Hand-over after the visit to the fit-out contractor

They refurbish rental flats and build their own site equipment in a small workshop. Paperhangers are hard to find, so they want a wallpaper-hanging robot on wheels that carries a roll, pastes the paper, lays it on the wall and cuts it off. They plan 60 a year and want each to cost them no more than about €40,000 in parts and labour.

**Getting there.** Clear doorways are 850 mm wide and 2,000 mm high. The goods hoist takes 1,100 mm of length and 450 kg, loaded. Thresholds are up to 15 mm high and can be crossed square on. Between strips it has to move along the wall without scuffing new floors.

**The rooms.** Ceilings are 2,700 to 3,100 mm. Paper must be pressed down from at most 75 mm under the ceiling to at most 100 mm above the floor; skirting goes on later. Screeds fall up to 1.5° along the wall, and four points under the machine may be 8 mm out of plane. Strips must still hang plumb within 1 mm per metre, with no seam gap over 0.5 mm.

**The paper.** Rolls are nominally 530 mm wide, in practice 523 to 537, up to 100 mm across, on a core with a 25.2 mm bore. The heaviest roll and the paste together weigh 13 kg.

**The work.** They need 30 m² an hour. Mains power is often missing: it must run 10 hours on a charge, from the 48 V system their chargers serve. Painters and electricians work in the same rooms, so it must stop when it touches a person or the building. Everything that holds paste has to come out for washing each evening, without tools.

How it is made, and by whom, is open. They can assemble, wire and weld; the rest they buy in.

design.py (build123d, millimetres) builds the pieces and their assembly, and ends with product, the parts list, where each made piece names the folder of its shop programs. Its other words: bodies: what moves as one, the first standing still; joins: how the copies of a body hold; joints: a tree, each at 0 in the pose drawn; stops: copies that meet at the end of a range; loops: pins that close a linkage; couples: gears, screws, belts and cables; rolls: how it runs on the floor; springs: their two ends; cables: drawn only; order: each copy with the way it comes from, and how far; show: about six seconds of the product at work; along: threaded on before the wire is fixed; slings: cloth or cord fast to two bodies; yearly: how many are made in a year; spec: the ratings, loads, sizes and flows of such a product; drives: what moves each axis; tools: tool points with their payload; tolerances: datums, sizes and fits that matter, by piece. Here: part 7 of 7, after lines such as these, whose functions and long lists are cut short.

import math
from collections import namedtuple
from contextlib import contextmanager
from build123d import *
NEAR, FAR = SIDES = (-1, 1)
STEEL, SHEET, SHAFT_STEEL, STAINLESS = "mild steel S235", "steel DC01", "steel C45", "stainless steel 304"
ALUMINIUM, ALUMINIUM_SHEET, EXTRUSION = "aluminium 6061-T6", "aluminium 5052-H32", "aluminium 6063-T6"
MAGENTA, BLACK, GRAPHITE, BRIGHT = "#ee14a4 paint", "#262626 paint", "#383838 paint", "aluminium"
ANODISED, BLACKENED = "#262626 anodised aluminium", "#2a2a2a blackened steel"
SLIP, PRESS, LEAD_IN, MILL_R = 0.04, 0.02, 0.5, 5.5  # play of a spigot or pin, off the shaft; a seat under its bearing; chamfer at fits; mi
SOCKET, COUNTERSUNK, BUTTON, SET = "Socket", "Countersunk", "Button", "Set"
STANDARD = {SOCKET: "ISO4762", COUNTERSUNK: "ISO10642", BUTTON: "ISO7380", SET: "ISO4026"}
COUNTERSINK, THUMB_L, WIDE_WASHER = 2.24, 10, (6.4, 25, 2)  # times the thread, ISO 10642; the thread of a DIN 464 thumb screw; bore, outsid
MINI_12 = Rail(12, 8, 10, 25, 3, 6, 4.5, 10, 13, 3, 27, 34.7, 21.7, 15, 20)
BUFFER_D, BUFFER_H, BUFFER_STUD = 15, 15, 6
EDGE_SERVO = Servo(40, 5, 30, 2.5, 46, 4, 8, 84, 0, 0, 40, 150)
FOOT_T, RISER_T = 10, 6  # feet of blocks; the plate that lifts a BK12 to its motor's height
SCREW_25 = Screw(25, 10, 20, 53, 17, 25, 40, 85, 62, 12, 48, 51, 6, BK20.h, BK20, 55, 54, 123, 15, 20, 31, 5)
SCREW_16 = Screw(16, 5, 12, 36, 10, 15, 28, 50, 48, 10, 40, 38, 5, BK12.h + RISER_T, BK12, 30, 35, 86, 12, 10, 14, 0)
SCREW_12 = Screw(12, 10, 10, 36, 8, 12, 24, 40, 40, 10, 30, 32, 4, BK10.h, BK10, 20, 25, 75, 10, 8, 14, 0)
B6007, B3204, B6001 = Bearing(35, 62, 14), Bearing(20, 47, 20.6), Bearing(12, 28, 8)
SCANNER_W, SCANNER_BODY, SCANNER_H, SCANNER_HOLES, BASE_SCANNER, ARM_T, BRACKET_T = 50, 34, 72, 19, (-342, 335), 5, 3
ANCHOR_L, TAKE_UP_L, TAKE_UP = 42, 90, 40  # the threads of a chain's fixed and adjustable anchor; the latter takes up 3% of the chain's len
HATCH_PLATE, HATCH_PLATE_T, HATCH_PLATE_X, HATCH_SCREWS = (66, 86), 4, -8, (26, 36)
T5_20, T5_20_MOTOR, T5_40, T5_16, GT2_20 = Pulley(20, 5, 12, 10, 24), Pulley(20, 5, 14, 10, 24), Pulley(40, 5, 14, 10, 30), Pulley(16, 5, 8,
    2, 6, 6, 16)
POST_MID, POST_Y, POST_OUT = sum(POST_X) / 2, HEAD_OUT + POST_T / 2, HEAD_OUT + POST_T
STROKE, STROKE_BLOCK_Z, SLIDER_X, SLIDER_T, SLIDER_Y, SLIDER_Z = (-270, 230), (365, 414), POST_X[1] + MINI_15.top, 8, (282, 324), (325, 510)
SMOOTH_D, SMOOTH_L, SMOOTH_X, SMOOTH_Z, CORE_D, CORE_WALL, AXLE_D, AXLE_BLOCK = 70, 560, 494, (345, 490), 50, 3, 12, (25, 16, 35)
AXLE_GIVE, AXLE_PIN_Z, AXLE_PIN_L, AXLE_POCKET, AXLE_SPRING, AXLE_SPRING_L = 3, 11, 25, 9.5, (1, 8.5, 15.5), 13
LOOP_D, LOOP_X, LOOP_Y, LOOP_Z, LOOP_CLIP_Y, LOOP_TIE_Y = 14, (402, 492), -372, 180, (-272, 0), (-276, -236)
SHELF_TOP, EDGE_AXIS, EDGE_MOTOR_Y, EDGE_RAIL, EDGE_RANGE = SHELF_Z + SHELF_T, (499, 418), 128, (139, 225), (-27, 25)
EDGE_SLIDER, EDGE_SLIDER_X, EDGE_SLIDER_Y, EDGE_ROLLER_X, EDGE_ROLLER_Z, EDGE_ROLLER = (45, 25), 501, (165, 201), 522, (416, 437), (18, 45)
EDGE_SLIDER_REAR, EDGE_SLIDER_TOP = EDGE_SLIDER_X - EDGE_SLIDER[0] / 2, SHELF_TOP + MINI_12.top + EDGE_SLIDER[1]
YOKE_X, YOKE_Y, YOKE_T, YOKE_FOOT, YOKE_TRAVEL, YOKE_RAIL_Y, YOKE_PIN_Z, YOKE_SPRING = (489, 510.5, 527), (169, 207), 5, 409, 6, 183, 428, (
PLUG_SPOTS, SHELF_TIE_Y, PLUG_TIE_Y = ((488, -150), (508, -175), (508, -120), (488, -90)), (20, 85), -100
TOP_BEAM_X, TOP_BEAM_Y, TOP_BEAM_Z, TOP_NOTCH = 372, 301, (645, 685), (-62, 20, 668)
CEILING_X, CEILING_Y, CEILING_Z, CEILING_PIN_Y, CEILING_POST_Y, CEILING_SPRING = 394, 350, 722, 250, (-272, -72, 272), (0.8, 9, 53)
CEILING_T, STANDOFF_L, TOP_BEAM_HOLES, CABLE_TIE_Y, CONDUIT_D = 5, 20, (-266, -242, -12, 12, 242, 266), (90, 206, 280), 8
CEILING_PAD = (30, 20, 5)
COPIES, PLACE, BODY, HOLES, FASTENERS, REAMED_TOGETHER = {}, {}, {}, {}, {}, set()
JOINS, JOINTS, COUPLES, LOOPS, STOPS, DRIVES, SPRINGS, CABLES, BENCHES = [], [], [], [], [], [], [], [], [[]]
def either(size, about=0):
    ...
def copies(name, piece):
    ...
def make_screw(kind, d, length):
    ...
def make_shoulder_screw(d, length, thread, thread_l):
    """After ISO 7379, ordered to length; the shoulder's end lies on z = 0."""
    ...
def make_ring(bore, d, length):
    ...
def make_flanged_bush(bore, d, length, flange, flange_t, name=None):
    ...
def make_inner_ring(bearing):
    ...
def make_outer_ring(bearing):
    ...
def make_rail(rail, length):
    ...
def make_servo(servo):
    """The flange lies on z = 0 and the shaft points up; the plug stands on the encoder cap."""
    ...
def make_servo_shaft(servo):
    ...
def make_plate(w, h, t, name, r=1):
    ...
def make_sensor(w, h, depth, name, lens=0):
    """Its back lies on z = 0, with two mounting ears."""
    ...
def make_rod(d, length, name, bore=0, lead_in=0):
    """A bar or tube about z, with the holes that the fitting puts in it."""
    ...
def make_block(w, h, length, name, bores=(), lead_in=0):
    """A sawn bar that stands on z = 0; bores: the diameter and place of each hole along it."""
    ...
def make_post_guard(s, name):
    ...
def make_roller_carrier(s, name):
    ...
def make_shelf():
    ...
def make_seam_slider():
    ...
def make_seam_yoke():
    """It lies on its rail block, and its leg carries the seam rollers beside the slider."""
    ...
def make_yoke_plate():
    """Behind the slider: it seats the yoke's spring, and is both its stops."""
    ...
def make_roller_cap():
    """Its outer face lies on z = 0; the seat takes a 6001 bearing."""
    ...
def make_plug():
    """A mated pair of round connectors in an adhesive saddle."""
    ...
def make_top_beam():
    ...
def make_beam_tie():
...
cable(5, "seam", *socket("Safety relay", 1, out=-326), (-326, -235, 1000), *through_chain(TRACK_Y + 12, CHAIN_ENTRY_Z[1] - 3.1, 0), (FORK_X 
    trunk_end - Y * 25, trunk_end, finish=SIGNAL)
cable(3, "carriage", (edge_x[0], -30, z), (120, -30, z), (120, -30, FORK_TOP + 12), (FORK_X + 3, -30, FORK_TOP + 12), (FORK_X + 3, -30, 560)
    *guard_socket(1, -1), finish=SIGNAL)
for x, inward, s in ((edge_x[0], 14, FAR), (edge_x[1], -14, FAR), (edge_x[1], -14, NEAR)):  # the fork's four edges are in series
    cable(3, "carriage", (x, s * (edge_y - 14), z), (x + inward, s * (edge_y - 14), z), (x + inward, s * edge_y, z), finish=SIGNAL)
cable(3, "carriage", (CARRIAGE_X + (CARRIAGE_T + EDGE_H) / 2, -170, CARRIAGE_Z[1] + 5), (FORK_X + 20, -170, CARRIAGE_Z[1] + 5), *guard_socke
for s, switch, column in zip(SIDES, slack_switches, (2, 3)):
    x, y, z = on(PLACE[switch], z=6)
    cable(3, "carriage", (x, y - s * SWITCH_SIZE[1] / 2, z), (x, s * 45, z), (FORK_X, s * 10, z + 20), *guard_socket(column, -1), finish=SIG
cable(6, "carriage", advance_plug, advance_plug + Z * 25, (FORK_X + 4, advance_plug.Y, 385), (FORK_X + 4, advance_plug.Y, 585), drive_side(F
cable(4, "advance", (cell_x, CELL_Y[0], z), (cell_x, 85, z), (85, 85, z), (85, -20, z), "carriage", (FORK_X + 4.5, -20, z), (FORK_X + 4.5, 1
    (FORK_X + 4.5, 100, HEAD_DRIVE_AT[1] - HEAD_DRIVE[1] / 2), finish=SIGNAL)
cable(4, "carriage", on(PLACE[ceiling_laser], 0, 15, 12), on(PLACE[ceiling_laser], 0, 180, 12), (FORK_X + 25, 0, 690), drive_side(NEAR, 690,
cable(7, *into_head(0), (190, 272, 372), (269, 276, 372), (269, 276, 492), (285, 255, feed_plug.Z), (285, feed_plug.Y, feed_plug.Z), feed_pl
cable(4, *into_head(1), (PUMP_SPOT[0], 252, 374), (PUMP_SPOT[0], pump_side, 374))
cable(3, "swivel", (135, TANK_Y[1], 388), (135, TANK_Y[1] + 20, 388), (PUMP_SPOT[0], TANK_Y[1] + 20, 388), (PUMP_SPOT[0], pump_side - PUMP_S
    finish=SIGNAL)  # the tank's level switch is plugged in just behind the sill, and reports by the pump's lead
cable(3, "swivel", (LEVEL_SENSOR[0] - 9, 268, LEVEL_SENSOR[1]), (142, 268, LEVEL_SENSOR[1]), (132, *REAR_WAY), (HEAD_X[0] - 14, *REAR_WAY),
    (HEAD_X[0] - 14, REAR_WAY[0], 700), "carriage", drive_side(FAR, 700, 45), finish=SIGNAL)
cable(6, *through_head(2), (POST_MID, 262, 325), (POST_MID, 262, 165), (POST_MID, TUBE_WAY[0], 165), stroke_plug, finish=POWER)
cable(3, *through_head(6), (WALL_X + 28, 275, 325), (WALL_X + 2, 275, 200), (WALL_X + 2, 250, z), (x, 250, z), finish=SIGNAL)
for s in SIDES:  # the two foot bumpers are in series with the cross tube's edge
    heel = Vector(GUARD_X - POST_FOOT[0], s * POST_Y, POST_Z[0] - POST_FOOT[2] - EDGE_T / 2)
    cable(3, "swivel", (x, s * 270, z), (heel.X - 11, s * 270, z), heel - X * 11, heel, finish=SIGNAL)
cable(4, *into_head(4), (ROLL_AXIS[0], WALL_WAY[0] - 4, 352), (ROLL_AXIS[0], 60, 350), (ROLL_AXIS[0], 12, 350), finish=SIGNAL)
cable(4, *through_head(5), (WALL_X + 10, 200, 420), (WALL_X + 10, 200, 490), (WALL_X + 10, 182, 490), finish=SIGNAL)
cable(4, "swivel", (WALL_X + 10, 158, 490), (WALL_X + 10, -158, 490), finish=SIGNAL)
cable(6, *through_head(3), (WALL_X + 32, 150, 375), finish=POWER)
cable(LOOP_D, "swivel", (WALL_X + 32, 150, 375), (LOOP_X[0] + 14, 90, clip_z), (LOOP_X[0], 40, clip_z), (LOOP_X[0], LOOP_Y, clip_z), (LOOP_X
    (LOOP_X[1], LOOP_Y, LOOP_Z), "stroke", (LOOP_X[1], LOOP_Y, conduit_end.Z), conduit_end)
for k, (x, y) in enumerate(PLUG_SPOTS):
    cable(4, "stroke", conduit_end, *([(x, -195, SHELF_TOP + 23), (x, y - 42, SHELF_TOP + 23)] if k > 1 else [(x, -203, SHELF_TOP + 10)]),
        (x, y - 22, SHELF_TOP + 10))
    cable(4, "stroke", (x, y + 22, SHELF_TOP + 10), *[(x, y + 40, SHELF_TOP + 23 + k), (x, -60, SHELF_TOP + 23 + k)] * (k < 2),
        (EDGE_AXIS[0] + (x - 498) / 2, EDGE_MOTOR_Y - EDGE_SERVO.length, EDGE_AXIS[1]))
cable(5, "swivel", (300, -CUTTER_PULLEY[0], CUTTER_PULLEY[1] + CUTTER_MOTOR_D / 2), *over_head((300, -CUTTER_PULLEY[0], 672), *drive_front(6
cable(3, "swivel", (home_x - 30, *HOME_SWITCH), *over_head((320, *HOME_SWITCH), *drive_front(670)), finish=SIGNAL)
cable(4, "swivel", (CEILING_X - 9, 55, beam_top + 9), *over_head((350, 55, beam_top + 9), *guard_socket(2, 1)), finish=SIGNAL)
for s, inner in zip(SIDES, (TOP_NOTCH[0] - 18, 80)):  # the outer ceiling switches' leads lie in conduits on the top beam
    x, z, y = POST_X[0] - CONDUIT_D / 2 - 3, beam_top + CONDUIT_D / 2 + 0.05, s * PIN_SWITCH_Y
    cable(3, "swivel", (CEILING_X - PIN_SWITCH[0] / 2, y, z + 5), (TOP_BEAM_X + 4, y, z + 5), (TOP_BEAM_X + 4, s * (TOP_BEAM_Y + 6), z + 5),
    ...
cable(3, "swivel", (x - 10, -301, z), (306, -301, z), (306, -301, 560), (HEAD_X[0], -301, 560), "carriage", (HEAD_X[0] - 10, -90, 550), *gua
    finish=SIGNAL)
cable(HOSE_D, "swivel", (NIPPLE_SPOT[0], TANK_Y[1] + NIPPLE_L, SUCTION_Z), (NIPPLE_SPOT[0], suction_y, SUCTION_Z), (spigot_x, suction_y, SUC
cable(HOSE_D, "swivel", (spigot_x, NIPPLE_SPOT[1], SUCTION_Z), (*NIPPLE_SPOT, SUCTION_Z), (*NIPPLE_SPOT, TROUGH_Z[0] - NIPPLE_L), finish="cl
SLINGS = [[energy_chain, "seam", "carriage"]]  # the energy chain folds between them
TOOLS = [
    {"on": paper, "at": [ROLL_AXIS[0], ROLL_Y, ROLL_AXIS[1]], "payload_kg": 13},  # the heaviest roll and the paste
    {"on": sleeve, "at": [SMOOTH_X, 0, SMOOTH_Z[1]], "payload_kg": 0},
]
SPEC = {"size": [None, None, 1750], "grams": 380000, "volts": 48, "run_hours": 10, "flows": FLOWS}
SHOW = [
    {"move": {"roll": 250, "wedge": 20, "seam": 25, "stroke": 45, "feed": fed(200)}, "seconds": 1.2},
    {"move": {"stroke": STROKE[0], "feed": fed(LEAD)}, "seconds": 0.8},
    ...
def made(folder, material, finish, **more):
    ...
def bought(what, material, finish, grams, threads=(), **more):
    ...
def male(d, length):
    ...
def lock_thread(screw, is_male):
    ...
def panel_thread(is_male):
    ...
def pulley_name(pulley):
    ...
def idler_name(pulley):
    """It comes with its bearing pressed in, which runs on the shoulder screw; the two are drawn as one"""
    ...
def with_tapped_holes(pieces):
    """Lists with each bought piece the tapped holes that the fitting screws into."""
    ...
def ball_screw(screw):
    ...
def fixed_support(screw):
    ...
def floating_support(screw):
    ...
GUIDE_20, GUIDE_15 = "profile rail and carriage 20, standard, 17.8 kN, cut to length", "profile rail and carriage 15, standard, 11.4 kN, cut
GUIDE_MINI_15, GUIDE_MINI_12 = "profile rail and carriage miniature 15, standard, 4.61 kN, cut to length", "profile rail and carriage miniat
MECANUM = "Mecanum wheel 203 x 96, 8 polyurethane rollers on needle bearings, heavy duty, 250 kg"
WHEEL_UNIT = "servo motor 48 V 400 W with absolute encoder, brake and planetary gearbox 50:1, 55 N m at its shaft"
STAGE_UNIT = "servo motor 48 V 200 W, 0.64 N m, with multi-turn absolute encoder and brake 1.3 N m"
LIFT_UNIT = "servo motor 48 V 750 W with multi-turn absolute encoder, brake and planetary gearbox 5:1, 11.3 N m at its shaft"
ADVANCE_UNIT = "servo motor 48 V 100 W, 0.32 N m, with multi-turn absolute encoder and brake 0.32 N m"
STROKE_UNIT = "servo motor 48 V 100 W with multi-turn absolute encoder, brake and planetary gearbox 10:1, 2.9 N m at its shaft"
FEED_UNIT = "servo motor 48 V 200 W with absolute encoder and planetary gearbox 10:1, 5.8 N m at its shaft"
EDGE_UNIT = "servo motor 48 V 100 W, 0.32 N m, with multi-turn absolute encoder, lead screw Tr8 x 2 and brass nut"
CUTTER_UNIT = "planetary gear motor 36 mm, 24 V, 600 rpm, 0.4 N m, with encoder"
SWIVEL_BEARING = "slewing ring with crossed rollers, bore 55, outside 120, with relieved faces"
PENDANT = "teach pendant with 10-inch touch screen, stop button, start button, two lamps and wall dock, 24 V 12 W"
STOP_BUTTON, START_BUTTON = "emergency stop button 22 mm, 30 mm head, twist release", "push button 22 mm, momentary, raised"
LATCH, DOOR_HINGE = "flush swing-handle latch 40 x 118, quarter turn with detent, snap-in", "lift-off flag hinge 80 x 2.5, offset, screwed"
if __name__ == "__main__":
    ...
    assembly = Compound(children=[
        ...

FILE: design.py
        *copies("Axle spring", make_ring(AXLE_SPRING[1] - 2 * AXLE_SPRING[0], AXLE_SPRING[1], AXLE_SPRING_L)),  # Axle spring
        *copies("Seam motor bracket", make_block(45, 2 * (EDGE_AXIS[1] - SHELF_TOP), FOOT_T, "Seam motor bracket", [(EDGE_SERVO.pilot,)], LEAD_IN)),  # Seam motor bracket
        *copies("Seam roller slider", make_seam_slider()),  # Seam roller slider
        *copies("Post guard near", make_post_guard(NEAR, "Post guard near")),  # Post guard near
        *copies("Post guard far", make_post_guard(FAR, "Post guard far")),  # Post guard far
        *copies("Roller carrier near", make_roller_carrier(NEAR, "Roller carrier near")),  # Roller carrier near
        *copies("Roller carrier far", make_roller_carrier(FAR, "Roller carrier far")),  # Roller carrier far
        *copies("Shelf", make_shelf()),  # Shelf
        *copies("Smoothing core", make_rod(CORE_D, SMOOTH_L - 4, "Smoothing core", CORE_D - 2 * CORE_WALL)),  # Smoothing core
        *copies("Smoothing sleeve", make_rod(SMOOTH_D, SMOOTH_L, "Smoothing sleeve", CORE_D + 0.1)),  # Smoothing sleeve
        *copies("Smoothing cap", make_roller_cap()),  # Smoothing cap
        *copies("Smoothing axle", make_rod(AXLE_D - SLIP, 2 * POST_Y + AXLE_BLOCK[1], "Smoothing axle", lead_in=LEAD_IN)),  # Smoothing axle
        *copies("Smoothing bearing outer ring", make_outer_ring(B6001)),  # Smoothing bearing outer ring
        *copies("Smoothing bearing inner ring", make_inner_ring(B6001)),  # Smoothing bearing inner ring
        *copies("Axle spacer", make_ring(12.2, 16, POST_Y - (AXLE_BLOCK[1] + SMOOTH_L) / 2)),  # Axle spacer
        *copies("Seam roller servo", make_servo(EDGE_SERVO)),  # Seam roller servo
        *copies("Seam roller servo shaft", make_servo_shaft(EDGE_SERVO)),  # Seam roller servo shaft
        *copies("Seam roller nut", make_flanged_bush(8.2, 10 - SLIP, 12, 22, 3.5, "Seam roller nut")),  # Seam roller nut
        *copies("Seam roller rail", make_rail(MINI_12, EDGE_RAIL[1] - EDGE_RAIL[0])),  # Seam roller rail
        *copies("Yoke rail", make_rail(MINI_12, EDGE_SLIDER[0])),  # Yoke rail
        *copies("Seam yoke", make_seam_yoke()),  # Seam yoke
        *copies("Yoke plate", make_yoke_plate()),  # Yoke plate
        *copies("Yoke spring", make_ring(YOKE_SPRING[1] - 2 * YOKE_SPRING[0], YOKE_SPRING[1], YOKE_X[1] - EDGE_SLIDER_REAR)),  # Yoke spring
        *copies("Yoke pin", make_shoulder_screw(4, YOKE_X[1] - EDGE_SLIDER_REAR + BRACKET_T, 3, 5)),  # Yoke pin
        *copies("Seam roller", make_ring(6, *EDGE_ROLLER)),  # Seam roller
        *copies("Seam roller pin", make_shoulder_screw(6, EDGE_ROLLER[1] + 0.4, 5, YOKE_T)),  # Seam roller pin
        *copies("Cable plug", make_plug()),  # Cable plug
        *copies("Top beam", make_top_beam()),  # Top beam
        *copies("Cable tie", make_beam_tie()),  # Cable tie
        *copies("Shelf tie", make_shelf_tie()),  # Shelf tie
        *copies("Conduit tie", make_lead_tie(*either(4, LOOP_X[1]), SHELF_TOP + LOOP_D + 0.1)),  # Conduit tie
        *copies("Plug tie", make_lead_tie(PLUG_SPOTS[0][0] - 4, PLUG_SPOTS[1][0] + 4, SHELF_TOP + 26)),  # Plug tie
        *copies("Conduit clip", make_conduit_clip()),  # Conduit clip
        *copies("Ceiling bar", make_ceiling_bar()),  # Ceiling bar
        *copies("Ceiling pad", make_plate(*CEILING_PAD, "Ceiling pad", 4)),  # Ceiling pad
        *copies("Ceiling pin", make_shoulder_screw(6, CEILING_Z - TOP_BEAM_Z[1] + BRACKET_T + WIDE_WASHER[2], 5, CEILING_T)),  # Ceiling pin
        *copies("Ceiling spring", make_ring(CEILING_SPRING[1] - 2 * CEILING_SPRING[0], CEILING_SPRING[1], CEILING_Z - TOP_BEAM_Z[1])),  # Ceiling spring
        *copies("Ceiling switch", make_sensor(18, 24, 18, "Ceiling switch")),  # Ceiling switch
        *copies("Pin switch", make_pin_switch()),  # Pin switch
        *copies("Distance laser", make_sensor(24, 30, 20, "Distance laser", 12)),  # Distance laser
        *copies("Button screw M3x8 with nylon patch", make_screw(BUTTON, 3, 8)),  # Button screw M3x8 with nylon patch
        *copies("Button screw M3x14 with nylon patch", make_screw(BUTTON, 3, 14)),  # Button screw M3x14 with nylon patch
        *copies("Button screw M4x6 with nylon patch", make_screw(BUTTON, 4, 6)),  # Button screw M4x6 with nylon patch
        *copies("Button screw M4x8 with nylon patch", make_screw(BUTTON, 4, 8)),  # Button screw M4x8 with nylon patch
        *copies("Button screw M4x10 with nylon patch", make_screw(BUTTON, 4, 10)),  # Button screw M4x10 with nylon patch
        *copies("Button screw M4x12 with nylon patch", make_screw(BUTTON, 4, 12)),  # Button screw M4x12 with nylon patch
        *copies("Button screw M4x30 with nylon patch", make_screw(BUTTON, 4, 30)),  # Button screw M4x30 with nylon patch
        *copies("Button screw M5x10 with nylon patch", make_screw(BUTTON, 5, 10)),  # Button screw M5x10 with nylon patch
        *copies("Button screw M5x20 with nylon patch", make_screw(BUTTON, 5, 20)),  # Button screw M5x20 with nylon patch
        *copies("Button screw M6x20 with nylon patch", make_screw(BUTTON, 6, 20)),  # Button screw M6x20 with nylon patch
        *copies("Button screw M6x30 with nylon patch", make_screw(BUTTON, 6, 30)),  # Button screw M6x30 with nylon patch
        *copies("Countersunk screw M3x8", make_screw(COUNTERSUNK, 3, 8)),  # Countersunk screw M3x8
        *copies("Countersunk screw M3x12", make_screw(COUNTERSUNK, 3, 12)),  # Countersunk screw M3x12
        *copies("Countersunk screw M3x20", make_screw(COUNTERSUNK, 3, 20)),  # Countersunk screw M3x20
        *copies("Countersunk screw M3x25", make_screw(COUNTERSUNK, 3, 25)),  # Countersunk screw M3x25
        *copies("Countersunk screw M4x10", make_screw(COUNTERSUNK, 4, 10)),  # Countersunk screw M4x10
        *copies("Countersunk screw M4x12", make_screw(COUNTERSUNK, 4, 12)),  # Countersunk screw M4x12
        *copies("Countersunk screw M4x16", make_screw(COUNTERSUNK, 4, 16)),  # Countersunk screw M4x16
        *copies("Countersunk screw M4x20", make_screw(COUNTERSUNK, 4, 20)),  # Countersunk screw M4x20
        *copies("Countersunk screw M5x12", make_screw(COUNTERSUNK, 5, 12)),  # Countersunk screw M5x12
        *copies("Countersunk screw M5x20", make_screw(COUNTERSUNK, 5, 20)),  # Countersunk screw M5x20
        *copies("Countersunk screw M5x30", make_screw(COUNTERSUNK, 5, 30)),  # Countersunk screw M5x30
        *copies("Countersunk screw M6x25", make_screw(COUNTERSUNK, 6, 25)),  # Countersunk screw M6x25
        *copies("Countersunk screw M6x40", make_screw(COUNTERSUNK, 6, 40)),  # Countersunk screw M6x40
        *copies("Countersunk screw M8x30", make_screw(COUNTERSUNK, 8, 30)),  # Countersunk screw M8x30
        *copies("Set screw M4x4 with nylon patch", make_screw(SET, 4, 4)),  # Set screw M4x4 with nylon patch
        *copies("Socket screw M3x8", make_screw(SOCKET, 3, 8)),  # Socket screw M3x8
        *copies("Socket screw M3x10", make_screw(SOCKET, 3, 10)),  # Socket screw M3x10
        *copies("Socket screw M3x25", make_screw(SOCKET, 3, 25)),  # Socket screw M3x25
        *copies("Socket screw M4x5 with nylon patch", make_screw(SOCKET, 4, 5)),  # Socket screw M4x5 with nylon patch
        *copies("Socket screw M4x12", make_screw(SOCKET, 4, 12)),  # Socket screw M4x12
        *copies("Socket screw M4x16", make_screw(SOCKET, 4, 16)),  # Socket screw M4x16
        *copies("Socket screw M5x12", make_screw(SOCKET, 5, 12)),  # Socket screw M5x12
        *copies("Socket screw M5x16", make_screw(SOCKET, 5, 16)),  # Socket screw M5x16
        *copies("Socket screw M5x20", make_screw(SOCKET, 5, 20)),  # Socket screw M5x20
        *copies("Socket screw M6x12 with nylon patch", make_screw(SOCKET, 6, 12)),  # Socket screw M6x12 with nylon patch
        *copies("Socket screw M6x16", make_screw(SOCKET, 6, 16)),  # Socket screw M6x16
        *copies("Socket screw M6x20", make_screw(SOCKET, 6, 20)),  # Socket screw M6x20
        *copies("Socket screw M6x25", make_screw(SOCKET, 6, 25)),  # Socket screw M6x25
        *copies("Socket screw M6x35", make_screw(SOCKET, 6, 35)),  # Socket screw M6x35
        *copies("Socket screw M6x40", make_screw(SOCKET, 6, 40)),  # Socket screw M6x40
        *copies("Socket screw M6x45", make_screw(SOCKET, 6, 45)),  # Socket screw M6x45

        *copies("Socket screw M6x50", make_screw(SOCKET, 6, 50)),  # Socket screw M6x50
        *copies("Socket screw M8x16 with nylon patch", make_screw(SOCKET, 8, 16)),  # Socket screw M8x16 with nylon patch
        *copies("Socket screw M8x25", make_screw(SOCKET, 8, 25)),  # Socket screw M8x25
        *copies("Socket screw M8x65", make_screw(SOCKET, 8, 65)),  # Socket screw M8x65
        *copies("Socket screw M10x30", make_screw(SOCKET, 10, 30)),  # Socket screw M10x30
    ])

product = {
    "name": "Wallpaper-hanging robot on Mecanum wheels",
    "yearly": 60,
    "pieces": with_tapped_holes({
        "Nut M4": {"bought": "ISO4032 M4"},
        "Nut M8": {"bought": "ISO4032 M8"},
        "Lock nut M8": {"bought": "ISO7040 M8"},
        "Wide washer": bought("wide washer 6.4 x 25 x 2", "steel", "zinc steel", 7),
        "Cross pin": bought("spring pin ISO 8752 3 x 24", "spring steel", "blackened steel", 0.8),
        "Thumb screw": bought("thumb screw DIN 464 M5 x 10", "stainless steel 304", "bright steel", 15, male(5, THUMB_L)),
        "Dowel 6x16": {"bought": "ISO2338 6x16"},
        "Dowel 5x20": {"bought": "ISO2338 5x20"},
        "Dowel 5x16": {"bought": "ISO2338 5x16"},
        "Grommet 8": bought("snap-in cable grommet for a hole of 8", "PA6", "black plastic", 0.3),
        "Grommet 30": bought("snap-in cable grommet for a hole of 30", "PA6", "black plastic", 1.8),
        "Plate grommet": bought("snap-in cable grommet for a hole of 14 in a wall of 4", "PA6", "black plastic", 0.8),
        "Grommet 40": bought("snap-in cable grommet for a hole of 40", "PA6", "black plastic", 2.7),
        "Stop buffer": bought("rubber buffer 15 x 15 with M5 stud", "rubber", "black rubber", 6, male(5, BUFFER_STUD)),
        "Rail block 20": bought(GUIDE_20, "bearing steel", "blackened steel", 300),
        "Rail block 15": bought(GUIDE_15, "bearing steel", "blackened steel", 180),
        "Miniature block 15": bought(GUIDE_MINI_15, "bearing steel", "ground steel", 60),
        "Miniature block 12": bought(GUIDE_MINI_12, "bearing steel", "ground steel", 34),
        "Screw key": bought("parallel key DIN 6885 A 5 x 5 x 18", "steel", "bright steel", 3.3),
        "Ball nut 25": bought(ball_screw(SCREW_25), "bearing steel", "grey steel", 600),
        "Fixed support 25": bought(fixed_support(SCREW_25), "steel", "blackened steel", 1150),
        "Fixed support sleeve 25": bought(fixed_support(SCREW_25), "bearing steel", "ground steel", 105, lock_thread(SCREW_25, False)),
        "Floating support 25": bought(floating_support(SCREW_25), "steel", "blackened steel", 390),
        "Floating support ring 25": bought(floating_support(SCREW_25), "bearing steel", "ground steel", 72),
        "Coupling 25": bought("fail-safe jaw coupling, size 24, short, {0.coupling} x {0.coupling_l}, 60 N m, steel hubs with keyways and set screws".format(SCREW_25), "steel", "blackened steel", 720),
        "Motor block 90": made("motor_block_90", ALUMINIUM, ANODISED),
        "Ball nut 16": bought(ball_screw(SCREW_16), "bearing steel", "grey steel", 220),
        "Fixed support 16": bought(fixed_support(SCREW_16), "steel", "blackened steel", 420),
        "Fixed support sleeve 16": bought(fixed_support(SCREW_16), "bearing steel", "ground steel", 35, lock_thread(SCREW_16, False)),
        "Coupling 16": bought("bellows coupling {0.coupling} x {0.coupling_l} with set screws".format(SCREW_16), "aluminium 6061", BRIGHT, 70),
        "Motor block 60": made("motor_block_60", ALUMINIUM, ANODISED),
        "Floating support 16": bought(floating_support(SCREW_16), "steel", "blackened steel", 290),
        "Floating support ring 16": bought(floating_support(SCREW_16), "bearing steel", "ground steel", 22),
        "Fixed support riser": made("fixed_support_riser", STEEL, BLACKENED),
        "Floating support riser": made("floating_support_riser", STEEL, BLACKENED),
        "Ball nut 12": bought(ball_screw(SCREW_12), "bearing steel", "grey steel", 130),
        "Fixed support 12": bought(fixed_support(SCREW_12), "steel", "blackened steel", 370),
        "Fixed support sleeve 12": bought(fixed_support(SCREW_12), "bearing steel", "ground steel", 22, lock_thread(SCREW_12, False)),
        "Coupling 12": bought("bellows coupling {0.coupling} x {0.coupling_l} with set screws".format(SCREW_12), "aluminium 6061", BRIGHT, 25),
        "Motor block 40": made("motor_block_40", ALUMINIUM, BRIGHT),
        "Floating support 12": bought(floating_support(SCREW_12), "steel", "blackened steel", 280),
        "Floating support ring 12": bought(floating_support(SCREW_12), "bearing steel", "ground steel", 22),
        "Chassis side": made("chassis_side", STEEL, BLACK),
        "Cross plate": made("cross_plate", STEEL, BLACK),
        "End plate": made("end_plate", STEEL, BLACK),
        "Deck": made("deck", STEEL, BLACK),
        "Floor pan": made("floor_pan", STEEL, BLACK),
        "Rocker web": made("rocker_web", STEEL, BLACK),
        "Rocker end": made("rocker_end", STEEL, BLACK),
        "Rocker pin": made("rocker_pin", SHAFT_STEEL, "blackened steel"),
        "Rocker bush": bought("flanged sintered bush 20 x 26 x 13", "sintered bronze", "bronze", 26),
        "Circlip 20": bought("shaft circlip DIN 471 20 x 1.2", "spring steel", "blackened steel", 1.3),
        "Rocker pad": made("rocker_pad", "rubber NBR", "black rubber"),
        "Wheel housing": made("wheel_housing", ALUMINIUM, ANODISED),
        "Wheel hub": made("wheel_hub", SHAFT_STEEL, BLACKENED),
        "Hub circlip": bought("shaft circlip DIN 471 35 x 1.5", "spring steel", "blackened steel", 4.5),
        "Hub bearing outer ring": bought("ball bearing 6007-2RS, 35 x 62 x 14", "bearing steel", "ground steel", 110),
        "Hub bearing inner ring": bought("ball bearing 6007-2RS, 35 x 62 x 14", "bearing steel", "ground steel", 50),
        "Wheel servo": bought(WHEEL_UNIT, "steel", "black paint", 4100),
        "Wheel servo shaft": bought(WHEEL_UNIT, "steel", "bright steel", 120),
        "Hub plug": bought("hole plug 26", "LDPE", "#2a2a2a plastic", 3),
        "Mecanum face right": bought(MECANUM, "aluminium 6061", "#e4e4e4 paint", 380),
        "Mecanum face left": bought(MECANUM, "aluminium 6061", "#e4e4e4 paint", 380),
        "Mecanum wheel right": bought(MECANUM, "aluminium 6061", BLACK, 1270),
        "Mecanum wheel left": bought(MECANUM, "aluminium 6061", BLACK, 1270),
        "Mecanum roller": bought(MECANUM, "polyurethane", "#303030 rubber", 210),
        "Side skirt": made("side_skirt", SHEET, MAGENTA),
        "Arch liner right": made("arch_liner_right", SHEET, BLACK),
        "Arch liner left": made("arch_liner_left", SHEET, BLACK),
        "Nose skirt": made("nose_skirt", SHEET, MAGENTA),
        "Tail skirt": made("tail_skirt", SHEET, MAGENTA),
        "Fender": made("fender", STEEL, BLACK),
        "Rim": made("rim", "ABS", "#2c2c2c plastic"),
        "Side safety edge": bought("safety edge 20 x 10, self-adhesive, 8k2", "rubber EPDM", "#303030 rubber", 60),
        "Front safety edge": bought("safety edge 20 x 10, self-adhesive, 8k2", "rubber EPDM", "#303030 rubber", 90),
        "Head safety edge": bought("safety edge 20 x 10, self-adhesive, 8k2", "rubber EPDM", "#303030 rubber", 105),
        "Fork safety edge": bought("safety edge 20 x 10, self-adhesive, 8k2", "rubber EPDM", "#303030 rubber", 50),
        "Corner scanner": bought("2D laser scanner, 270 degrees, 24 V 4 W", "aluminium", "#1c1c1c plastic", 250),
        "Scanner arm": made("scanner_arm", STEEL, BLACK),
        "Wheel drive": bought("servo drive 48 V, 15 A, 45 A peak, EtherCAT, safe torque off, brake output", "aluminium", "grey paint", 450),
        "Junction box": bought("junction box for safety edges and switches, 8 keyed sockets, two channels, 24 V", "PA6", "yellow plastic", 140),
        "Head junction box": bought("junction box for safety edges and switches, 12 keyed M8 sockets in three separate circuits of two channels, 24 V", "PA6", "yellow plastic", 190),
        "Stage plate": made("stage_plate", STEEL, BLACKENED),
        "Hinge block": made("hinge_block", STEEL, BLACKENED),
        "Hinge lug": made("hinge_lug", STEEL, BLACKENED),
        "Hinge bush": bought("flanged sintered bush 16 x 20 x 24", "sintered bronze", "bronze", 19),
        "Hinge pin": bought("shoulder screw 16 x 25.4, M12 with nylon patch, 12.9", "steel", "blackened steel", 85, male(12, 18)),
        "Wedge bar": made("wedge_bar", ALUMINIUM, ANODISED),
        "Cam follower": bought("needle cam follower 19 x 11, screw-in stud M8 x 12 with nylon patch", "bearing steel", "ground steel", 27, male(8, 12)),
        "Ramp": made("ramp", "wear steel 450 HB", BLACKENED),
        "Tilt plate": made("tilt_plate", ALUMINIUM, ANODISED),
        "Seam nut block": made("seam_nut_block", ALUMINIUM, ANODISED),
        "Slide plate": made("slide_plate", ALUMINIUM, ANODISED),
        "Wedge rail": bought(GUIDE_15, "bearing steel", "ground steel", 290),
        "Front seam rail": bought(GUIDE_20, "bearing steel", "#e0e0e0 ground steel", 1280),
        "Rear seam rail": bought(GUIDE_20, "bearing steel", "ground steel", 1020),
        "Wedge ball screw": bought(ball_screw(SCREW_16), "bearing steel", "bright steel", 320, lock_thread(SCREW_16, True)),
        "Seam ball screw": bought(ball_screw(SCREW_16), "bearing steel", "bright steel", 270, lock_thread(SCREW_16, True)),
        "Wedge servo": bought(STAGE_UNIT, "steel", "black paint", 1300),
        "Wedge servo shaft": bought(STAGE_UNIT, "steel", "bright steel", 48),
        "Seam servo": bought(STAGE_UNIT, "steel", "black paint", 1300),
        "Seam servo shaft": bought(STAGE_UNIT, "steel", "bright steel", 48),
        "Fixed upright near": made("fixed_upright_near", EXTRUSION, ANODISED),
        "Fixed upright far": made("fixed_upright_far", EXTRUSION, ANODISED),
        "First upright near": made("first_upright_near", EXTRUSION, ANODISED),
        "First upright far": made("first_upright_far", EXTRUSION, ANODISED),
        "Second upright near": made("second_upright_near", EXTRUSION, ANODISED),
        "Second upright far": made("second_upright_far", EXTRUSION, ANODISED),
        "Mast rail": bought(GUIDE_20, "bearing steel", "ground steel", 2740),
        "Carriage rail": bought(GUIDE_20, "bearing steel", "ground steel", 2250),
        "Bridge": made("bridge", ALUMINIUM, ANODISED),
        "First stage tie": made("first_stage_tie", ALUMINIUM, ANODISED),
        "Second stage tie": made("second_stage_tie", ALUMINIUM, ANODISED),
        "Second stage cross bar": made("second_stage_cross_bar", ALUMINIUM, ANODISED),
        "Cross bar shim": bought("laminated shim 25 x 60 x 1, in leaves of 0.05", "stainless steel 304", "bright steel", 11),
        "Anchor hanger": made("anchor_hanger", ALUMINIUM, ANODISED),
        "First stage crown": made("first_stage_crown", ALUMINIUM, ANODISED),
        "Gusset near": made("gusset_near", STEEL, BLACK),
        "Gusset far": made("gusset_far", STEEL, BLACK),
        "Sheave": made("sheave", SHAFT_STEEL, "blackened steel"),
        "Sheave bearing outer ring": bought("double-row ball bearing 3204-2RS, 20 x 47 x 20.6", "bearing steel", "ground steel", 110),
        "Sheave bearing inner ring": bought("double-row ball bearing 3204-2RS, 20 x 47 x 20.6", "bearing steel", "ground steel", 50),
        "Sheave spacer": bought("spacer 20.2 x 27 x 5", "steel", "zinc steel", 10),
        "Lower sheave axle": made("lower_sheave_axle", "alloy steel 42CrMo4", "blackened steel"),
        "Upper sheave axle": made("upper_sheave_axle", SHAFT_STEEL, "blackened steel"),
        "Anchor lug": made("anchor_lug", STEEL, "blackened steel"),
        "Chain anchor": bought("anchor bolt M8 with end pin for leaf chain LL0822", "steel", "zinc steel", 35, male(8, ANCHOR_L)),
        "Take-up anchor": bought("anchor bolt M8 x 90 with end pin for leaf chain LL0822", "steel", "zinc steel", 52, male(8, TAKE_UP_L)),
        "Lift nut block": made("lift_nut_block", ALUMINIUM, ANODISED),
        "Lift ball screw": bought(ball_screw(SCREW_25), "bearing steel", "bright steel", 3400, lock_thread(SCREW_25, True)),
        "Lift servo": bought(LIFT_UNIT, "steel", "black paint", 5900),
        "Lift servo shaft": bought(LIFT_UNIT, "steel", "bright steel", 130),
        "Seam camera": bought("smart camera 2 megapixel with lens, Ethernet, 24 V 5 W", "aluminium", "black paint", 120),
        "Line laser": bought("line laser module, class 2, 24 V 1 W", "aluminium", "black paint", 70),
        "Inclinometer": bought("two-axis inclinometer, 0.005 degrees, CAN, 24 V 1 W", "aluminium", "black paint", 110),
        "Cabinet side near": made("cabinet_side_near", SHEET, MAGENTA),
        "Cabinet side far": made("cabinet_side_far", SHEET, MAGENTA),
        "Roof": made("roof", SHEET, MAGENTA),
        "Front panel": made("front_panel", SHEET, MAGENTA),
        "Battery cover": made("battery_cover", "ABS", MAGENTA),
        "Weld nut": bought("weld nut DIN 929 M4", "steel", "steel", 0.7),
        "Cover catch": made("cover_catch", SHEET, BLACK),
        "Roof lidar": bought("navigation lidar, 360 degrees, Ethernet, 24 V 6 W", "aluminium", "#1c1c1c plastic", 380),
        "Door": made("door", "ABS", GRAPHITE),
        "Pendant recess": made("pendant_recess", "ABS", GRAPHITE),
        "Pendant hook": made("pendant_hook", SHEET, GRAPHITE),
        "Pendant": bought(PENDANT, "PC-ABS", "#2c2c2c plastic", 1700),
        "Pendant screen": bought(PENDANT, "PC", "#181818 plastic", 24),
        "Pendant stop": bought(PENDANT, "PA6", "#d81e1e plastic", 12),
        "Pendant button": bought(PENDANT, "PA6", "white plastic", 6),
        "Yellow lamp": bought(PENDANT, "PC", "#f0c828 plastic", 3),
        "Green lamp": bought(PENDANT, "PC", "#64dc28 plastic", 3),
        "Stop button body": bought(STOP_BUTTON, "PA6", "black plastic", 10, panel_thread(True)),
        "Stop button head": bought(STOP_BUTTON, "PA6", "#d81e1e plastic", 14),
        "Start button body": bought(START_BUTTON, "PA6", "black plastic", 11, panel_thread(True)),
        "Start button cap": bought(START_BUTTON, "PA6", "white plastic", 5),
        "Contact block": bought("fixing ring M22 with two contact blocks, 24 V 6 A", "PA6", "grey plastic", 32, panel_thread(False)),
        "Main switch": bought("rotary handle for a main switch, 22 mm central fixing", "PA6", "#202020 plastic", 45, panel_thread(True)),
        "Main switch block": bought("main switch, 2 poles, 60 V DC 25 A, with fixing ring M22", "PA6", "grey plastic", 110, panel_thread(False)),
        "Door latch": bought(LATCH, "PA6", "#1c1c1c plastic", 105),
        "Door latch spindle": bought(LATCH, "steel", "zinc steel", 14),
        "Latch tongue": made("latch_tongue", STEEL, "zinc steel"),
        "Door stop strip": bought("closed-cell EPDM foam strip 10 x 6, self-adhesive, cut to length", "foam", "#303030 foam", 8),
        "Hinge bar": made("hinge_bar", ALUMINIUM, BRIGHT),
        "Door hinge fixed leaf": bought(DOOR_HINGE, "steel", "black paint", 45),
        "Door hinge moving leaf": bought(DOOR_HINGE, "steel", "black paint", 55),
        "Mounting plate": made("mounting_plate", STEEL, "zinc steel"),
        "Cabinet spacer": made("cabinet_spacer", ALUMINIUM, BRIGHT),
        "Cabinet foot": made("cabinet_foot", ALUMINIUM, ANODISED),
        "Standoff": bought("hexagon standoff M5 x 20, female", "steel", "blackened steel", 7),
        "Board standoff": bought("hexagon standoff M3 x 10, male and female", "brass", "brass", 2.5, male(3, 4)),
        "Fan": bought("axial fan 120 x 120 x 25, 24 V 4 W, 135 m3/h", "PBT", "black plastic", 140),
        "Fan guard": bought("finger guard for a 120 fan, pressed steel", "steel", "zinc steel", 45),
        "Output board": made("output_board", "FR4", "green plastic"),
        "Battery": bought("LiFePO4 battery 48 V 60 Ah, 100 A, with protection, thermistors, CAN, a 30 A charging input and a main contactor with enable input", "steel", "#30343c paint", 34000),
        "Charging socket": bought("panel socket 48 V 30 A for the charger, with sprung cap, IP54", "PA6", "black plastic", 70),
        "Industrial PC": bought("fanless industrial PC, 24 V 35 W, four Ethernet ports, CAN", "aluminium", "dark grey paint", 1700),
        "Motion controller": bought("EtherCAT motion controller with 16 inputs and 16 outputs, 24 V 8 W", "PC", "grey plastic", 520),
        "Router": bought("wireless router with an 8-port switch that powers its sensors, 24 V 6 W", "aluminium", "blue paint", 330),
        "Lift drive": bought("servo drive 48 V, 30 A, 70 A peak, EtherCAT, safe torque off, brake output, brake chopper", "aluminium", "grey paint", 950),
        "Stage drive": bought("servo drive 48 V, 8 A, 24 A peak, EtherCAT, safe torque off, brake output", "aluminium", "grey paint", 380),
        "Braking resistor": bought("braking resistor 5 ohm, 200 W, aluminium case", "aluminium", BRIGHT, 480),
        "Converter": bought("DC converter 48 V to 24 V, 10 A", "aluminium", BRIGHT, 650),
        "Safety relay": bought("safety controller with 16 two-channel inputs and safe speed monitoring, 24 V 3 W", "PA6", "yellow plastic", 260),
        "Contactor": bought("DC contactor 48 V 100 A, coil 24 V 6 W", "PA6", "black plastic", 380),
        "Fuse box": bought("fuse box 58 V with an 80 A main fuse, six branch fuses and a return bar", "PA6", "black plastic", 330),
        "Chain channel": made("chain_channel", SHEET, BLACK),
        "Chain grommet": bought("snap-in cable grommet for a hole of 14 in a wall of 3.5", "PA6", "black plastic", 0.8),
        "Energy chain": bought("energy chain 25 x 38, pitch 31, bend radius 75, with end links", "PA6", "#242424 plastic", 400, flexible=True),
        "Carriage plate": made("carriage_plate", ALUMINIUM, ANODISED),
        "Fork floor": made("fork_floor", ALUMINIUM, ANODISED),
        "Fork cheek near": made("fork_cheek_near", ALUMINIUM, ANODISED),
        "Fork cheek far": made("fork_cheek_far", ALUMINIUM, ANODISED),
        "Scanner bracket": made("scanner_bracket", STEEL, BLACK),
        "Scanner spacer": bought("spacer 5.3 x 12 x 17", "steel", "blackened steel", 12),
        "Nose pad": made("nose_pad", "brass C360", "brass"),
        "Chain bracket": made("chain_bracket", STEEL, BLACK),
        "Carriage edge cover": made("carriage_edge_cover", SHEET, GRAPHITE),
        "Laser bracket": made("laser_bracket", SHEET, BLACK),
        "Lead clamp": bought("strain-relief clamp for a row of cables, 51 wide, rubber-lined", "PA6", "black plastic", 6),
        "Parking pin": made("parking_pin", STAINLESS, "bright steel"),
        "Safety switch": bought("flat inductive safety switch 20 x 10 x 12, range 4 mm, two channels, 24 V", "PBT", "black plastic", 6),
        "Head drive": bought("five-axis servo drive 48 V, 6 A and 18 A peak an axis, EtherCAT, safe torque off, with inputs for a load cell and eight sensors, and 24 V outputs", "aluminium", "dark grey paint", 1100),
        "Advance rail": bought(GUIDE_15, "bearing steel", "ground steel", 435),
        "Nut rail": bought(GUIDE_15, "bearing steel", "ground steel", 225),
        "Advance ball screw": bought(ball_screw(SCREW_12), "bearing steel", "bright steel", 135, lock_thread(SCREW_12, True)),
        "Advance servo": bought(ADVANCE_UNIT, "steel", "black paint", 720),
        "Advance servo shaft": bought(ADVANCE_UNIT, "steel", "bright steel", 16),
        "Advance nut block": made("advance_nut_block", ALUMINIUM, ANODISED),
        "Load cell": bought("bending-beam load cell 1000 N, 2 mV/V", "stainless steel 420", "bright steel", 52),
        "Advance plate": made("advance_plate", STEEL, "zinc steel"),
        "Swivel stop": made("swivel_stop", STAINLESS, "bright steel"),
        "Swivel bearing outer ring": bought(SWIVEL_BEARING, "bearing steel", "ground steel", 600),
        "Swivel bearing inner ring": bought(SWIVEL_BEARING, "bearing steel", "ground steel", 350),
        "Spring block": made("spring_block", ALUMINIUM, ANODISED),
        "Centring spring": made("centring_spring", "spring steel", "bright steel"),
        "Head floor": made("head_floor", ALUMINIUM, ANODISED),
        "Sill": made("sill", STAINLESS, "bright steel"),
        "Sill grommet": bought("snap-in cable grommet for a hole of 30 in a wall of 4", "PA6", "black plastic", 2.1),
        "Head side near": made("head_side_near", ALUMINIUM, ANODISED),
        "Head side far": made("head_side_far", ALUMINIUM, ANODISED),
        "Feed motor plate": made("feed_motor_plate", STEEL, "zinc steel"),
        "Head wall": made("head_wall", SHEET, BLACK),
        "Rear wall": made("rear_wall", SHEET, BLACK),
        "Roller tube": made("roller_tube", STAINLESS, "ground steel"),
        "Roller journal": made("roller_journal", STAINLESS, "bright steel"),
        "Roller bearing outer ring": bought("flanged stainless ball bearing F6901-2RS, 12 x 24 x 6", "stainless steel 420", "ground steel", 9),
        "Roller bearing inner ring": bought("flanged stainless ball bearing F6901-2RS, 12 x 24 x 6", "stainless steel 420", "ground steel", 4),
        "Outlet bearing outer ring": bought("flanged stainless ball bearing F688-2RS, 8 x 16 x 5", "stainless steel 420", "ground steel", 3),
        "Outlet bearing inner ring": bought("flanged stainless ball bearing F688-2RS, 8 x 16 x 5", "stainless steel 420", "ground steel", 1.5),
        "Roller gear": made("roller_gear", SHAFT_STEEL, "blackened steel"),
        "Pulley 20": bought(pulley_name(T5_20) + ", cross-drilled 3", "aluminium 6061", BRIGHT, 28),
        "Motor pulley 20": bought(pulley_name(T5_20_MOTOR) + ", with keyway", "aluminium 6061", BRIGHT, 26),
        "Motor pulley 40": bought(pulley_name(T5_40) + ", with keyway", "aluminium 6061", BRIGHT, 105),
        "Stroke pulley": bought(pulley_name(T5_20) + ", with keyway", "aluminium 6061", BRIGHT, 28),
        "Pulley 16": bought(pulley_name(T5_16), "aluminium 6061", BRIGHT, 18),
        "Cutter pulley": bought(pulley_name(GT2_20), "aluminium 6061", BRIGHT, 6),
        "Cutter idler": bought(idler_name(GT2_20), "aluminium 6061", BRIGHT, 3),
        "Stroke idler": bought(idler_name(T5_20), "aluminium 6061", BRIGHT, 22),
        "Feed belt": bought("timing belt T5, 10 wide, endless, 440 long", "rubber", "black rubber", 8, flexible=True),
        "Outlet belt": bought("timing belt T5, 10 wide, endless, 260 long", "rubber", "black rubber", 5, flexible=True),
        "Cutter belt": bought("timing belt GT2, 6 wide, cut to 1296, both ends in the clamp", "rubber", "black rubber", 11, flexible=True),
        "Feed servo": bought(FEED_UNIT, "steel", "black paint", 2100),
        "Feed servo shaft": bought(FEED_UNIT, "steel", "bright steel", 78),
        "Doctor rod": made("doctor_rod", STAINLESS, "ground steel"),
        "Outlet roller": made("outlet_roller", STAINLESS, "#e8e8e8 polished steel"),
        "Outlet pin": {"bought": "ISO2338 8x30"},
        "Outlet drive pin": {"bought": "ISO2338 8x70"},
        "Outlet ring": made("outlet_ring", "rubber EPDM", "#6a6a6a rubber"),
        "Trough nipple": bought("weld-in hose nipple for 8 mm hose", "stainless steel 304", "bright steel", 4),
        "Trough": made("trough", STAINLESS, "bright steel"),
        "Trough end": made("trough_end", STAINLESS, "bright steel"),
        "Spreader pipe": made("spreader_pipe", STAINLESS, "bright steel"),
        "Spreader plug": bought("push-in plug for a hole of 12", "rubber EPDM", "black rubber", 1.4),
        "Drawer front": made("drawer_front", STAINLESS, "bright steel"),
        "Overflow pipe": made("overflow_pipe", STAINLESS, "bright steel"),
        "Paste tank": bought("flat tank 3.3 litres with open mouth, dip tube and plug-in level switch", "HDPE", "white plastic", 390),
        "Tank pin": bought("dowel pin ISO 2338 6 m6 x 32, stainless", "stainless steel 304", "bright steel", 7),
        "Filler pipe": bought("push-in filler pipe 28 with vented cap", "HDPE", "white plastic", 25),
        "Paste pump": bought("peristaltic pump 24 V 30 W with its own reversing driver, 2 litres a minute, its tube and spigots in a cassette that snaps out by hand", "PA6", "grey plastic", 480),
        "Level sensor": bought("ultrasonic level sensor, side-looking, 10 to 70 mm, IP67, 24 V", "PBT", "black plastic", 12),
        "Paper sensor": bought("optical paper-end sensor, 24 V", "PBT", "black plastic", 10),
        "Roll spindle": made("roll_spindle", ALUMINIUM, BRIGHT),
        "Brake pad": made("brake_pad", "felt", "grey felt"),
        "Wallpaper roll": bought("roll of wallpaper, 530 wide, 25 m", "card", "#e8e2d4 paint", 2600, prop=True),
        "Roll collar": made("roll_collar", "acetal (POM)", "black plastic"),
        "Collar spring": made("collar_spring", "spring steel", "bright steel"),
        "Collar pin": bought("shoulder screw 6 x 35, M5 with nylon patch", "steel", "blackened steel", 11, male(5, HATCH_PLATE_T)),
        "Roll hatch": made("roll_hatch", SHEET, GRAPHITE),
        "Hatch plate": made("hatch_plate", STEEL, GRAPHITE),
        "Ear block": made("ear_block", ALUMINIUM, ANODISED),
        "Hatch handle": bought("bow handle 120, 8 round, M4", "stainless steel 304", "#f0f0f0 polished steel", 68),
        "Hatch knob": bought("three-lobed knob 32 with M8 x 16 stud", "PA6", "black plastic", 16, male(8, 16)),
        "Hatch switch": bought("inductive safety switch, range 4 mm, two channels, 24 V", "PBT", "black plastic", 14),
        "Belt hood": made("belt_hood", SHEET, BLACK),
        "Gear cover": made("gear_cover", SHEET, MAGENTA),
        "Hatch surround": made("hatch_surround", SHEET, MAGENTA),
        "Belt cover": made("belt_cover", SHEET, MAGENTA),
        "Cutter beam": made("cutter_beam", ALUMINIUM, ANODISED),
        "Cutter rail": bought(GUIDE_MINI_12, "bearing steel", "ground steel", 390),
        "Cutter motor": bought(CUTTER_UNIT, "steel", "black paint", 380),
        "Cutter motor shaft": bought(CUTTER_UNIT, "steel", "bright steel", 9),
        "Knife carrier": made("knife_carrier", STEEL, "blackened steel"),
        "Cutter belt clamp": bought("toothed end clamp with tensioning screw for a GT2 belt, 6 wide", "aluminium 6061", BRIGHT, 6),
        "Rotary knife": bought("rotary knife 72 x 1, single bevel, with a plain hub bearing", "stainless steel 420", "#8a8a8a ground steel", 32),
        "Knife washer": {"bought": "DIN137 M8"},
        "Knife pin": bought("shoulder screw 8 x 6, M5 with nylon patch", "steel", "blackened steel", 7, male(5, 5)),
        "Knife shroud": made("knife_shroud", ALUMINIUM, BRIGHT),
        "Knife cover": made("knife_cover", STAINLESS, "bright steel"),
        "Knife pocket": made("knife_pocket", SHEET, BLACK),
        "Pocket block": made("pocket_block", ALUMINIUM, ANODISED),
        "Cutter home switch": bought("inductive switch, smooth barrel 6.5 x 30, range 4 mm, 24 V", "stainless steel 304", "bright steel", 6),
        "Cutter idler pin": bought("shoulder screw 6 x 9.2, M5 with nylon patch", "steel", "blackened steel", 5, male(5, 7)),
        "Bed knife": made("bed_knife", "wear steel 450 HB", "#3a3a3a blackened steel"),
        "Guide plate": made("guide_plate", STAINLESS, "bright steel"),
        "Post near": made("post_near", ALUMINIUM, BRIGHT),
        "Post far": made("post_far", ALUMINIUM, BRIGHT),
        "Post foot": made("post_foot", STEEL, GRAPHITE),
        "Foot bumper": bought("safety bumper 54 x 45 x 10, self-adhesive, 8k2", "rubber EPDM", "#303030 rubber", 22),
        "Post rail": bought(GUIDE_MINI_15, "bearing steel", "ground steel", 620),
        "Rail end pad": bought("stop pad 12 x 20 x 12, countersunk for M3", "polyurethane", "#c8b43c plastic", 3),
        "Stroke servo": bought(STROKE_UNIT, "steel", "black paint", 980),
        "Stroke servo shaft": bought(STROKE_UNIT, "steel", "bright steel", 48),
        "Stroke belt": bought("timing belt T5, 10 wide, cut to 1215, both ends in the clamp", "rubber", "#6c6a48 rubber", 20, flexible=True),
        "Stroke idler pin": bought("shoulder screw 12 x 14.7, M8 with nylon patch", "steel", "blackened steel", 30, male(8, 12)),
        "Cross shaft": made("cross_shaft", STAINLESS, "bright steel"),
        "Stroke belt clamp": bought("toothed end clamp with tensioning screw for a T5 belt, 10 wide", "aluminium 6061", BRIGHT, 10),
        "Clamp spacer": bought("spacer 3.2 x 6 x 13", "aluminium 6061", BRIGHT, 0.7),
        "Cross tube": made("cross_tube", EXTRUSION, BRIGHT),
        "Tube plug": made("tube_plug", ALUMINIUM, BRIGHT),
        "Tube ear": made("tube_ear", ALUMINIUM, BRIGHT),
        "Axle block": made("axle_block", ALUMINIUM, BRIGHT),
        "Axle pin": bought("shoulder screw 6 x 25, M5 with nylon patch", "stainless steel 304", "bright steel", 8, male(5, SLIDER_T - 0.5)),
        "Axle spring": made("axle_spring", "spring steel", "bright steel"),
        "Seam motor bracket": made("seam_motor_bracket", ALUMINIUM, BRIGHT),
        "Seam roller slider": made("seam_roller_slider", ALUMINIUM, BRIGHT),
        "Post guard near": made("post_guard_near", SHEET, GRAPHITE),
        "Post guard far": made("post_guard_far", SHEET, GRAPHITE),
        "Roller carrier near": made("roller_carrier_near", ALUMINIUM, BRIGHT),
        "Roller carrier far": made("roller_carrier_far", ALUMINIUM, BRIGHT),
        "Shelf": made("shelf", ALUMINIUM, BRIGHT),
        "Smoothing core": made("smoothing_core", EXTRUSION, BRIGHT),
        "Smoothing sleeve": made("smoothing_sleeve", "foam", "#34363a foam"),
        "Smoothing cap": made("smoothing_cap", ALUMINIUM, BRIGHT),
        "Smoothing axle": made("smoothing_axle", STAINLESS, "bright steel"),
        "Smoothing bearing outer ring": bought("stainless ball bearing 6001-2RS, 12 x 28 x 8", "stainless steel 420", "ground steel", 15),
        "Smoothing bearing inner ring": bought("stainless ball bearing 6001-2RS, 12 x 28 x 8", "stainless steel 420", "ground steel", 7),
        "Axle spacer": bought("spacer 12.2 x 16 x 12", "aluminium 6061", BRIGHT, 2.7),
        "Seam roller servo": bought(EDGE_UNIT, "steel", "black paint", 780),
        "Seam roller servo shaft": bought(EDGE_UNIT, "steel", "bright steel", 38),
        "Seam roller nut": bought(EDGE_UNIT, "brass", "brass", 11),
        "Seam roller rail": bought(GUIDE_MINI_12, "bearing steel", "ground steel", 55),
        "Yoke rail": bought(GUIDE_MINI_12, "bearing steel", "ground steel", 29),
        "Seam yoke": made("seam_yoke", STEEL, "zinc steel"),
        "Yoke plate": made("yoke_plate", STEEL, "zinc steel"),
        "Yoke spring": made("yoke_spring", "spring steel", "bright steel"),
        "Yoke pin": bought("shoulder screw 4 x 35, M3 with nylon patch", "steel", "bright steel", 4, male(3, 5)),
        "Seam roller": bought("seam roller 18 x 45, bore 6, on plain bushes", "polyurethane", "#a8ac98 plastic", 14),
        "Seam roller pin": bought("shoulder screw 6 x 45.4, M5 with nylon patch", "steel", "bright steel", 13, male(5, YOKE_T)),
        "Cable plug": bought("keyed round connector pair, IP67, in an adhesive saddle", "PA6", "#3c64c8 plastic", 12),
        "Top beam": made("top_beam", ALUMINIUM_SHEET, GRAPHITE),
        "Cable tie": bought("cable tie 3.6 x 200", "PA6", "black plastic", 0.6, flexible=True),
        "Shelf tie": bought("cable tie 3.6 x 250", "PA6", "black plastic", 0.8, flexible=True),
        "Conduit tie": bought("cable tie 3.6 x 140", "PA6", "black plastic", 0.5, flexible=True),
        "Plug tie": bought("cable tie 3.6 x 200", "PA6", "black plastic", 0.6, flexible=True),
        "Conduit clip": bought("P-clip for 14 mm, band 12 wide, rubber-lined, for M5", "steel", "zinc steel", 8),
        "Ceiling bar": made("ceiling_bar", STEEL, BLACK),
        "Ceiling pad": made("ceiling_pad", ALUMINIUM, ANODISED),
        "Ceiling pin": bought("shoulder screw 6 x 42, M5 with nylon patch", "steel", "blackened steel", 12, male(5, CEILING_T)),
        "Ceiling spring": made("ceiling_spring", "spring steel", "bright steel"),
        "Ceiling switch": bought("inductive safety switch, range 15 mm, two channels, 24 V", "PBT", "black plastic", 14),
        "Pin switch": bought("inductive safety switch, flush nose 6.5 with a fixing ear, range 4 mm, two channels, 24 V", "PBT", "black plastic", 4),
        "Distance laser": bought("laser distance sensor 50 to 3000 mm, 24 V 1 W", "aluminium", "black paint", 45),

        **{name: {"bought": f"{STANDARD[kind]} M{d}x{length}", "finish": "blackened steel"} for name, (kind, d, length) in FASTENERS.items()},
    }),
    "bodies": {body: [copy for copy in BODY if BODY[copy] == body] for body in BODY.values()},
    "joins": JOINS,
    "joints": JOINTS,
    "stops": STOPS,
    "loops": LOOPS,
    "couples": COUPLES,
    "drives": DRIVES,
    "springs": SPRINGS,
    "slings": SLINGS,
    "rolls": {"along": [1, 0, 0], "wheels": tyres},  # the Mecanum wheels also take it sideways and turn it on the spot
    # Supply rails
    #   48 V battery, 60 Ah, 100 A: two leads of 16 mm2 to the fuse box (80 A), and a lead from the charging socket (30 A). The main switch on the door
    #     lies in the enable lead of the battery's own contactor, so that all is dead behind the battery when it is off
    #   48 V drives, through the contactor and back to the branch fuses: lift drive (30 A fuse, 4 mm2), two stage drives (10 A, 1 mm2 each),
    #     base trunk to the four wheel drives (40 A, 6 mm2), head trunk (20 A, 2.5 mm2); each cable has its own return
    #   24 V control, 10 A, from the converter (10 A fuse): PC, router, motion controller, safety relay, output board, pendant, sensors,
    #     and by the bus each drive's logic and brake
    # Bus (EtherCAT, 24 V and both safe-torque-off channels in one hybrid cable), in two lines from the motion controller, which the safety relay feeds:
    #   stage drives, lift drive and the four wheel drives, one after the other; and through the energy chain to the head drive
    # Motors: each hangs on its own drive by one hybrid cable for phases, encoder and brake
    #   four wheels: four wheel drives; lift: lift drive, with the braking resistor; wedge and seam slide: two stage drives
    #   advance, feed, cutter, stroke and seam rollers: the head drive's five axes; paste pump: its 24 V outputs for run and reverse
    # Sensors: lidar and seam cameras to the router; inclinometer and battery by CAN to the PC; load cell, paper sensor, the tank's level switch,
    #   the trough's level sensor, three distance lasers and the cutter's home switch to the head drive; the other slides have multi-turn encoders
    # Output board: switches the two fans and the line laser for the motion controller
    # Stop circuit, two channels, each lead ending at the safety relay: door stop, pendant stop, both corner scanners, the base's junction box
    #   (three safety edges) and the head's junction box, whose trunk carries its three circuits to three separate inputs:
    #     down (4 of 5 sockets): the fork's four edges in series; the cross tube's edge and both foot bumpers in series; two slack-chain switches
    #     up (4 of 5): the carriage's top edge and the three switches of the ceiling bar
    #     hatch (1 of 2): the hatch switch
    #   The relay drops the contactor and every drive's safe-torque-off input; the spring brakes then close. After "down" it lets the head
    #   only creep up, and after "up" only creep down
    "cables": CABLES,
    "order": BENCHES[0],
    "tools": TOOLS,
    "show": SHOW,
    "tolerances": {"together": sorted(map(list, REAMED_TOGETHER))},
    "spec": SPEC,
}
